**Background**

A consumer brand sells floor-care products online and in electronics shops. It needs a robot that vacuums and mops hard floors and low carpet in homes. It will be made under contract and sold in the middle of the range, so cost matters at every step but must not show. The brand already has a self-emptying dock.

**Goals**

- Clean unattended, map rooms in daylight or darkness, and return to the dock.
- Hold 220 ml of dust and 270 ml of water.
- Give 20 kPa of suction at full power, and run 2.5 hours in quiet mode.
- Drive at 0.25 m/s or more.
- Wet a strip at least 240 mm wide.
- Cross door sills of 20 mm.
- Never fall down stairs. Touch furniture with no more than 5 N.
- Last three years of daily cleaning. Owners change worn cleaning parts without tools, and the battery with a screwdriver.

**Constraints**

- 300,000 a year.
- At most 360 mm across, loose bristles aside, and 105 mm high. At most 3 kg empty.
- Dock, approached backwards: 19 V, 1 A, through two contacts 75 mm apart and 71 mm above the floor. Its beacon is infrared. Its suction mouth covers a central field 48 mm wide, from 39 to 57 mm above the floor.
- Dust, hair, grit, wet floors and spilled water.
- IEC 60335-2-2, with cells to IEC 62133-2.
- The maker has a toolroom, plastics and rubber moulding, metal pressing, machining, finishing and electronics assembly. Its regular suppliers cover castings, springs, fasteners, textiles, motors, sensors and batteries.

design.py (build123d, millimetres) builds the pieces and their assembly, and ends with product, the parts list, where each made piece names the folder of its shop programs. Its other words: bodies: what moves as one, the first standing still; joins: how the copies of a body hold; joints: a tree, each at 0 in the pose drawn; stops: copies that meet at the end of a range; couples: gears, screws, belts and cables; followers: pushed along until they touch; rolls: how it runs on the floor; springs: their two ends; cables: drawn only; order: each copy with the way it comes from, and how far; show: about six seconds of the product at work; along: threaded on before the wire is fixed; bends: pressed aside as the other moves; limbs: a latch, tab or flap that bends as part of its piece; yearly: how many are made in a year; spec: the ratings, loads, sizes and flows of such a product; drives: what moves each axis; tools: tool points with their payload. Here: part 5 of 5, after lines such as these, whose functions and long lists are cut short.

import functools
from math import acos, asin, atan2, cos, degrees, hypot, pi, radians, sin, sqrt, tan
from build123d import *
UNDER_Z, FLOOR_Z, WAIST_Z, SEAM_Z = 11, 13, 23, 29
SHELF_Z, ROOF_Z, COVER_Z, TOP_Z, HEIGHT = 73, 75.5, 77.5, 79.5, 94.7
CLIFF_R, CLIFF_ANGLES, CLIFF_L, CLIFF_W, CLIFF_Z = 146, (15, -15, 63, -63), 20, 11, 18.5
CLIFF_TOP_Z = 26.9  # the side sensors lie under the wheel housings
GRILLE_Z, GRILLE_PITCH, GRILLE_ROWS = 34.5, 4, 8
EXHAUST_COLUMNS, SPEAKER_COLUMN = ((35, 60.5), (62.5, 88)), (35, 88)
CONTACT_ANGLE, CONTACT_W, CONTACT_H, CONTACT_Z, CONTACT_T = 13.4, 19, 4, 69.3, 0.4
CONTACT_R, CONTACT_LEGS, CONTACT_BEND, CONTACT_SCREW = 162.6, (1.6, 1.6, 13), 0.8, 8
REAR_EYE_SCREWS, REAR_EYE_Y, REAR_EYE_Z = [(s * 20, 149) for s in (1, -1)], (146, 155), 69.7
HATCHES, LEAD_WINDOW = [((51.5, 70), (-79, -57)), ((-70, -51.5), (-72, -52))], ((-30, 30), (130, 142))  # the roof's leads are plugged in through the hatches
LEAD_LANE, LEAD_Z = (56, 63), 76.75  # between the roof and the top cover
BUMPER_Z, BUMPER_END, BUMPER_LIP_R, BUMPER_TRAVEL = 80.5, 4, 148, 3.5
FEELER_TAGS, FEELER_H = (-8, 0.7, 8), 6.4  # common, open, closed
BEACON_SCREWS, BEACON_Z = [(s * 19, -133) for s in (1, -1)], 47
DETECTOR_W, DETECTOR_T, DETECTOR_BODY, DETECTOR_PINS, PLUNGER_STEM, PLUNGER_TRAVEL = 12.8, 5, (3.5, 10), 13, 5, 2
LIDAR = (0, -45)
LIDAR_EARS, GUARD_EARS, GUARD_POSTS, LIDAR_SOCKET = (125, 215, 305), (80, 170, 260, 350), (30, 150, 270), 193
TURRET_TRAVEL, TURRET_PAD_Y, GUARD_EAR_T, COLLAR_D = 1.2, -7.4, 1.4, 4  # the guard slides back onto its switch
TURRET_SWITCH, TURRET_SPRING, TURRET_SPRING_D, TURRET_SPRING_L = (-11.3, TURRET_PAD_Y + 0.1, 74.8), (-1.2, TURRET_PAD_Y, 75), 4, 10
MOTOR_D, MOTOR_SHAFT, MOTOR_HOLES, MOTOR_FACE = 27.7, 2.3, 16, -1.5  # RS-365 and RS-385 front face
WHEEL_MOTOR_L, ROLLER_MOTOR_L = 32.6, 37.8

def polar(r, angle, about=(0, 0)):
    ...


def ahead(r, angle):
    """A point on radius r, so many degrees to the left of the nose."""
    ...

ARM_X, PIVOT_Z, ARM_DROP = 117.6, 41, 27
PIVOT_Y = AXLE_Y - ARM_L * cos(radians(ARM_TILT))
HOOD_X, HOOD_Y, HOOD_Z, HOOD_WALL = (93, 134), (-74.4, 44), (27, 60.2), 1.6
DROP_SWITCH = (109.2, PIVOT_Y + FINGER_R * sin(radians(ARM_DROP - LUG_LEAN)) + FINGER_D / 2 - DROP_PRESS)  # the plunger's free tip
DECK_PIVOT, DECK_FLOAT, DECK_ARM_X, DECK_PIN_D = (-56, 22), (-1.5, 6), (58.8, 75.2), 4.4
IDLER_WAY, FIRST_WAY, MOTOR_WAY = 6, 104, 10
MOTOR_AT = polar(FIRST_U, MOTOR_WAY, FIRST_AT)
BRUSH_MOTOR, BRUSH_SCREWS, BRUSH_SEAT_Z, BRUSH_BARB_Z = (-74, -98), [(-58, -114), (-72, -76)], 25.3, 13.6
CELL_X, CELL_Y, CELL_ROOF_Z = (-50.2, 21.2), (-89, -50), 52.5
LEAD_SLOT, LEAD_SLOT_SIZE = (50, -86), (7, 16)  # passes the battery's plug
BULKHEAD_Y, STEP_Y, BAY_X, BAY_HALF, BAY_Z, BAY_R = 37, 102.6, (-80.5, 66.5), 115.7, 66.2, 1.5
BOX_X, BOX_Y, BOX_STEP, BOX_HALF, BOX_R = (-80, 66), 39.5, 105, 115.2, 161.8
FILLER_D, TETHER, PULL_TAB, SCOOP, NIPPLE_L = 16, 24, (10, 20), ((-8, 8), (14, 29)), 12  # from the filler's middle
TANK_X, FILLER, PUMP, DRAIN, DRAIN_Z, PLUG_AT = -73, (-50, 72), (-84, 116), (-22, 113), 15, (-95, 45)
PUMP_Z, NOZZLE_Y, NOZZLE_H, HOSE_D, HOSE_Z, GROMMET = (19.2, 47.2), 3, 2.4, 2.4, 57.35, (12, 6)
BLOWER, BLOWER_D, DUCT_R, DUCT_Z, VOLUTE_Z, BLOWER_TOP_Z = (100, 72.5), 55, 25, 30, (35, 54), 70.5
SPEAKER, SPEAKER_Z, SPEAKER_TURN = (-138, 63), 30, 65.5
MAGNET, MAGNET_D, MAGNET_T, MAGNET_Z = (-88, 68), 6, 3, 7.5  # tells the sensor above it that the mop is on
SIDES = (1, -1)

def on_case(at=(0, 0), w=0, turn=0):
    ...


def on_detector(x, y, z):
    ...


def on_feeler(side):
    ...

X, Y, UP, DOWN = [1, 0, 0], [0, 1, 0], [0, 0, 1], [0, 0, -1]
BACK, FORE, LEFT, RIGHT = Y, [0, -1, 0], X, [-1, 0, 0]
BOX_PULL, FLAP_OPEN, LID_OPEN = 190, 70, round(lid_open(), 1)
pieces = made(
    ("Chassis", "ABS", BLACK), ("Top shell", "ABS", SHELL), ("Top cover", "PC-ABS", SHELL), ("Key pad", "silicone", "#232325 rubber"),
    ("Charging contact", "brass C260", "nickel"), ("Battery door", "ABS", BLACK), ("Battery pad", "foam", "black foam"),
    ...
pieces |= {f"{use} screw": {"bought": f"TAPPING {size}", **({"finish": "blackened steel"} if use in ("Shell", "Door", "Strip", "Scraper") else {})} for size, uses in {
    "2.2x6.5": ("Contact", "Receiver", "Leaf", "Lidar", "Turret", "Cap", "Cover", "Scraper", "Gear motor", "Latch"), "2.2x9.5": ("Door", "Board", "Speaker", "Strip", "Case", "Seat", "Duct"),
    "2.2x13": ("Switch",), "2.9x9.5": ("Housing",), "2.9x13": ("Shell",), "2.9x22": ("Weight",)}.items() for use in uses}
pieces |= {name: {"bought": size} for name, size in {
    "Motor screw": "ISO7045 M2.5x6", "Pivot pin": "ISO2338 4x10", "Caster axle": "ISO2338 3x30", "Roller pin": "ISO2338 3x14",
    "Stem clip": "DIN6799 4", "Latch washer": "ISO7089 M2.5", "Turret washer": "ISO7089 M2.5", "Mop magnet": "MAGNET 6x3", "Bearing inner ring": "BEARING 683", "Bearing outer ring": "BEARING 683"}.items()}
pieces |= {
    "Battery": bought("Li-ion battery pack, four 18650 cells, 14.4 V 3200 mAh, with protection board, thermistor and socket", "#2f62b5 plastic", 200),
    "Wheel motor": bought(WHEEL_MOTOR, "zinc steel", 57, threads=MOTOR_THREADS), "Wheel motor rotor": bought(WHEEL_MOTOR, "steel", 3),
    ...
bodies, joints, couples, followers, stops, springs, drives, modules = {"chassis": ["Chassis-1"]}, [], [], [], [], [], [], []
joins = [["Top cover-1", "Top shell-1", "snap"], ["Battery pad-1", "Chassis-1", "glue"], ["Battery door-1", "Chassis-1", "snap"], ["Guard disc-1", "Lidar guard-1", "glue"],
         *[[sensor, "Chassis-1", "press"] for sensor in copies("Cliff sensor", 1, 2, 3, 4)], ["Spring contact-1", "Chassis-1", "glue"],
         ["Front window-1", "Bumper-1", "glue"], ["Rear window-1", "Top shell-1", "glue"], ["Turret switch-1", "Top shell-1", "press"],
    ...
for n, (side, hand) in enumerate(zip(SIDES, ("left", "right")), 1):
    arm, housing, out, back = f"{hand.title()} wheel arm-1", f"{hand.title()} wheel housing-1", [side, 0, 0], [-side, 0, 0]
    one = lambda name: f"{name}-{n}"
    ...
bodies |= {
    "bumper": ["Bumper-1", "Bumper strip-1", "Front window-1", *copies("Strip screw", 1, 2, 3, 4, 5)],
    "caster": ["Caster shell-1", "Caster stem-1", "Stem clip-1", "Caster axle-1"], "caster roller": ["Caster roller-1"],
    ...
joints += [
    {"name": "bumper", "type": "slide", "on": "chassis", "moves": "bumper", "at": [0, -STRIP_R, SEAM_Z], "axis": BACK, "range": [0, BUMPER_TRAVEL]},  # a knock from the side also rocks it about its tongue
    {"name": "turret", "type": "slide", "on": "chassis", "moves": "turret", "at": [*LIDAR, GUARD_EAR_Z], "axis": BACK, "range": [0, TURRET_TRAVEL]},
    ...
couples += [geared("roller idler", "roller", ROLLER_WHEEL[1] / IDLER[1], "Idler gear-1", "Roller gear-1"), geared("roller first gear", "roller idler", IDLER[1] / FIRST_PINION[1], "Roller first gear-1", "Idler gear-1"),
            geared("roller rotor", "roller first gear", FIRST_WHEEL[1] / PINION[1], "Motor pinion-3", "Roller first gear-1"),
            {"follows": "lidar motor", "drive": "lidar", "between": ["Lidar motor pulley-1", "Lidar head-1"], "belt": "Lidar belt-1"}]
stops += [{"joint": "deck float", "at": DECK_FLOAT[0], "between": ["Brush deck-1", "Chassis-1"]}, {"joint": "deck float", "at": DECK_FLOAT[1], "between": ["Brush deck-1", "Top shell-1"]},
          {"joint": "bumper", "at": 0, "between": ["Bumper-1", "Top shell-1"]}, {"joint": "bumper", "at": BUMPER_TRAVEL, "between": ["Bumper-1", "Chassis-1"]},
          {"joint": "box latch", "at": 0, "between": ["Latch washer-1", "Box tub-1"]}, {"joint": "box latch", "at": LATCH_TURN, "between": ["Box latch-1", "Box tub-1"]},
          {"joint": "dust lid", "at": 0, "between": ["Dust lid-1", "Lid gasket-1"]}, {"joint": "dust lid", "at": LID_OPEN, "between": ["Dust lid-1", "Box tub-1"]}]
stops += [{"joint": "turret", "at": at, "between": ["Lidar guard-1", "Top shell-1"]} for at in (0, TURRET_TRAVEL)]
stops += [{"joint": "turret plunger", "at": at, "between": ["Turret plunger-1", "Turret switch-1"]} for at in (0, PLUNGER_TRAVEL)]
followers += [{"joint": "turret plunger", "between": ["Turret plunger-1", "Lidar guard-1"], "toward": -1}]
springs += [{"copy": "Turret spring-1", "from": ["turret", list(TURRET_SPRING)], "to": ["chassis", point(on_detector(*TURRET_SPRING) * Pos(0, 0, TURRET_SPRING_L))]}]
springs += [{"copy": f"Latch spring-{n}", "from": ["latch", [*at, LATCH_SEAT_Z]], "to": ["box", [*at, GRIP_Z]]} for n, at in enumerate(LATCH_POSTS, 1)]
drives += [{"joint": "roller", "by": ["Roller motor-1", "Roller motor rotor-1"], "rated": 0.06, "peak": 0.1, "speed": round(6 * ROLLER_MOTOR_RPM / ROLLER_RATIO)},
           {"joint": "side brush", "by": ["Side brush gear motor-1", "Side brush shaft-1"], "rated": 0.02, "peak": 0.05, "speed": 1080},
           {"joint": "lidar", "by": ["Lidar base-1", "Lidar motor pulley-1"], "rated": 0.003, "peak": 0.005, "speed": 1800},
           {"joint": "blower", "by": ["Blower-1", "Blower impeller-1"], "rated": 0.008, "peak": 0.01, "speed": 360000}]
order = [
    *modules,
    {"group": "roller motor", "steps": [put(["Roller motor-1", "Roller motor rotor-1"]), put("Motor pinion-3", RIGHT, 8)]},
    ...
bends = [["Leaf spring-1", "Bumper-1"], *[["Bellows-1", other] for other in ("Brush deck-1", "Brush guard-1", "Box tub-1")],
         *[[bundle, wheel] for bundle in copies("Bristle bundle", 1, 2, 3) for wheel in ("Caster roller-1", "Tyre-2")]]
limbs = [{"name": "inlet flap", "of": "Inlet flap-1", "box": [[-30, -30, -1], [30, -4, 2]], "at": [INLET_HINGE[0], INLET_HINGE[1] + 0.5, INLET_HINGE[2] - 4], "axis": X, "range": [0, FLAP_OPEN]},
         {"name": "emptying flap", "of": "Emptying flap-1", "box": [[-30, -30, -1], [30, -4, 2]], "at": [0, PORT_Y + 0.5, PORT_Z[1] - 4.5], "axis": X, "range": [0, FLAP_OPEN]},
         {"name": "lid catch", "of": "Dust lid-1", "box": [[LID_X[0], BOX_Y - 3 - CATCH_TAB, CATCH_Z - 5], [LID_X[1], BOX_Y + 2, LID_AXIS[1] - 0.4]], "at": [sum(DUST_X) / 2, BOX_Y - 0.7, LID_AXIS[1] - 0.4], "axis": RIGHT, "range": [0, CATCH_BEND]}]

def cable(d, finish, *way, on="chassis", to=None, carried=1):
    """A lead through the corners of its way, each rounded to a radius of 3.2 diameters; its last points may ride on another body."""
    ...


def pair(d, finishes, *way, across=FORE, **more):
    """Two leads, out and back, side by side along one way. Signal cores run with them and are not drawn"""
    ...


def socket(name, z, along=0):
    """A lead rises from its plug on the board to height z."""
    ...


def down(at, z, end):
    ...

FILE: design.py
def over_roof(d, finish, aside, x, end):
    """A lead from the charging plug up through its hatch, along the lane and down through the window at x."""
    lane = sum(LEAD_LANE) / 2 + aside
    return cable(d, finish, *socket("charge", LEAD_Z, -2 * aside), (lane, -52, LEAD_Z), (lane, 118 + aside, LEAD_Z), (x, 121 + aside, LEAD_Z), (x, LEAD_WINDOW[1][0] + 1.5, LEAD_Z), (x, LEAD_WINDOW[1][1], end[2]), end)


# Supply rails
#   VBAT   14.4 V, 9 A: battery with its protection board and thermistor, through J1 and fuse F1
#   DOCK   19 V, 1 A: the two charging contacts, through J2 and fuse F3 to charger U9, which precharges a flat pack and gives 0.8 A up to 16.8 V by itself
#   SYS    from VBAT through the power latch Q5, which the power key sets and U1 holds, or from DOCK; switched off, the pack gives 65 uA
#   VMOT   VBAT through Q6, while ENABLE is high
#   +5V    3 A: step-down converter U6 from SYS; speaker amplifier. AUX is +5V through Q9, while ENABLE is high: lidar and pump
#   +3V3   0.8 A: regulator U7 from +5V; controller U1, mapping and radio module U2, gyro U3, encoders and sensors
# Loads and inputs, each on its leads with a keyed plug; each kind has a series and a pin count of its own
#   blower          5 A   its own driver, run by U1                 J3
#   wheel motors    0.5 A H-bridges U4 and U5, limited to 0.5 N m   J4, J5
#   roller motor    1.5 A switch Q1, with a shunt to sense a jam    J6
#   side brush      0.2 A switch Q2, resettable fuse F2             J7
#   pump            0.2 A switch Q3, over the box's spring contact  J8; its winding also tells U1 that the box is in
#   lidar           0.3 A data to U2; its motor on switch Q4        J9
#   speaker         0.3 A amplifier U8                              J10
#   front dock receiver, four cliff sensors, two bumper switches, two wheel drop switches, turret switch, mop sensor: inputs of U1, J11 to J21
#   rear dock receiver, and the dock's voltage: inputs of U1, J2
# Stop: either key, a cliff, or a wheel within 3 mm of its full drop makes U1 pull ENABLE low, which cuts VMOT and AUX.
POWER, SIGNAL, HOSE = ("red rubber", "black rubber"), ("#d8d8d8 rubber", "black rubber"), "#e8eef0 rubber"
MID_Y = sum(CELL_Y) / 2
cables = [
    *pair(1.8, POWER, *socket("battery", 70.5), *down(LEAD_SLOT, 70.5, 47), *down((LEAD_SLOT[0], MID_Y), 47, 21), *down((34, MID_Y), 21, 46), (CELL_X[1] - 2.7, MID_Y, 46)),  # the loop lets the pack come out to be unplugged
    *pair(1.4, POWER, *socket("blower", 70, -2.5), (66, -25, 70), (66, 14, 70), (BLOWER[0], 36, 65), (BLOWER[0], BLOWER[1] - 21, 65)),
    *pair(0.8, SIGNAL, *socket("lidar", LEAD_Z), *down(polar(44, LIDAR_SOCKET, LIDAR), LEAD_Z, 67.5), (*polar(38, LIDAR_SOCKET, LIDAR), 67.5), across=(*polar(1, 119), 0)),  # over the tray's wall
    *pair(0.8, SIGNAL, *socket("mop", 71), (-91, -50, 69), (-91, 52, 69), *down(MAGNET, 62, FLOOR_Z + 4)),
    *pair(1, POWER, *socket("speaker", 68), (-91, -30, 66), (-91, 48, 66), *down(SPEAKER, 66, SPEAKER_Z + 28)),
    *pair(1, POWER, *socket("pump", 68.6), (-91, -42, 63.5), (-91, 52, 63.5), (PLUG_AT[0], 80, PLUG_AT[1]), (PLUG_AT[0], STEP_Y - 3.4, PLUG_AT[1])),
    *pair(0.8, POWER, (PLUG_AT[0], BOX_STEP + 4, PLUG_AT[1]), (PUMP[0] - 12, PUMP[1], PLUG_AT[1]), (PUMP[0] - 8, PUMP[1], PLUG_AT[1]), across=UP, on="box"),
    *pair(1, SIGNAL, *socket("receiver", 71), (28, -115, 71), *down((12, -135), 71, BEACON_Z + 1.6), across=X),
    *[cable(HOSE_D, HOSE, *down((PUMP[0], end[1]), PUMP_Z[1] + NOZZLE_H, HOSE_Z), *down(end, HOSE_Z, z), on="box")
      for end, z in (((PUMP[0] + 21, PUMP[1] + NOZZLE_Y), DRAIN_Z), (DRAIN, DRAIN_Z + NIPPLE_L))]]
for s, colour, thin in zip(SIDES, POWER, SIGNAL):
    tag, pin = on_case(polar(9 * s, MOTOR_WAY, MOTOR_AT), MOTOR_FACE - ROLLER_MOTOR_L - 4).position, (on_detector(*TURRET_SWITCH) * Pos(0, 2.5 * (s - 1), DETECTOR_PINS)).position
    cables += [over_roof(1.3, colour, 2.5 * s, 26 * s, (*ahead(CONTACT_R - 12, 180 - s * CONTACT_ANGLE), CONTACT_Z - 0.65)),
               over_roof(0.8, thin, 0.6 * s, 1.5 * s, (1.5 * s, REAR_EYE_Y[0], REAR_EYE_Z + 1)),
               cable(0.8, thin, *socket("turret", LEAD_Z, -s), (-61 + s, -45, LEAD_Z), (-40, 12 - s, LEAD_Z), (pin.X - 2, 14.5 - s, LEAD_Z), (pin.X, 11, LEAD_Z), (pin.X, pin.Y + 1.2, pin.Z), pin),
               cable(1, colour, *socket("roller", 69 + 0.7 * s, -1.15 * s), (-62.5, -30, 69 + 0.7 * s), (-56, -10, 57 + 0.7 * s), (-26.5 + s, -10, 57 + 0.7 * s), (-26.5 + s, 4, 56 + 2 * s), (-26.5 + s, tag.Y, tag.Z), tag, to="deck", carried=3),
               cable(0.8, colour, *socket("side brush", 71.2 - 0.6 * s, -s), *down(polar(8 * s, 0, BRUSH_MOTOR), 71.2 - 0.6 * s, 67))]
for side, hand in zip(SIDES, ("left", "right")):
    cables += [*pair(1, SIGNAL, *socket(f"{hand} wheel", 68), *down((side * 81.5, -76), 68, PIVOT_Z + 1), (side * 81.5, PIVOT_Y - 10.5, PIVOT_Z + 1), to=f"{hand} arm"),
               *pair(1, SIGNAL, *socket(f"{hand} front cliff", 68), *down(ahead(CLIFF_R, side * CLIFF_ANGLES[0]), 68, CLIFF_TOP_Z)),
               *pair(1, SIGNAL, *socket(f"{hand} side cliff", 69), (side * 114, -82, 69), *down(ahead(CLIFF_R + 2, side * (CLIFF_ANGLES[2] - 3)), 45, CLIFF_TOP_Z))]
    for s, colour, along in zip(SIDES, SIGNAL, FEELER_TAGS):
        tag = (on_feeler(side) * Pos(along, -7)).position
        cables += [cable(0.8, colour, *socket(f"{hand} drop", 71.5, s), *down((side * (DROP_SWITCH[0] + 2.5 * (s - 1)), DROP_SWITCH[1] + DETECTOR_PINS - 0.5), 71.5, HOOD_Z[1] + DETECTOR_T / 2 + 0.45)),
                   cable(0.8, colour, *socket(f"{hand} bumper", 68, s), *down((tag.X, tag.Y), 68, tag.Z + 0.25))]

# The side brush turns anticlockwise from above, and sweeps inward ahead of its hub.
AT_WORK = {"roller": 2160, "side brush": 720, "lidar": 1080, "blower": 3600}
product = {
    "name": "Robot vacuum and mop", "yearly": 300000, "pieces": pieces, "bodies": bodies, "joins": joins, "joints": joints, "couples": couples, "followers": followers, "stops": stops, "springs": springs, "drives": drives,
    "bends": bends, "limbs": limbs,
    "rolls": {"along": FORE, "wheels": [["left wheel", "Tyre-1"], ["right wheel", "Tyre-2"], ["caster roller", "Caster roller-1"]]},
    "tools": [{"on": "Box tub-1", "at": [-35, 90, 36], "payload_kg": 0.35}],  # water and dust
    "cables": cables, "order": order,
    "show": [{"move": {"roll": 300, **AT_WORK}, "seconds": 3, "steady": True}, {"move": {"bumper": BUMPER_TRAVEL, "turret": TURRET_TRAVEL, "deck float": DECK_FLOAT[1]}, "seconds": 0.5},
             {"move": {"roll": 0, "bumper": 0, "turret": 0, "deck float": 0, "caster swivel": 180, **{joint: 2 * turn for joint, turn in AT_WORK.items()}}, "seconds": 3, "steady": True}],
    "spec": {"size": [None, None, HEIGHT], "grams": 2590, "volts": 14.4, "watts": 100, "run_hours": 2.5,  # 100 W at full suction; the 2.5 hours are in quiet mode
             "flows": [{"of": "air", "in": [4, 18, 33], "out": [149, sum(EXHAUST_COLUMNS[0]) / 2, GRILLE_Z + 3 * GRILLE_PITCH], "open": {"inlet flap": FLAP_OPEN}}]},
}
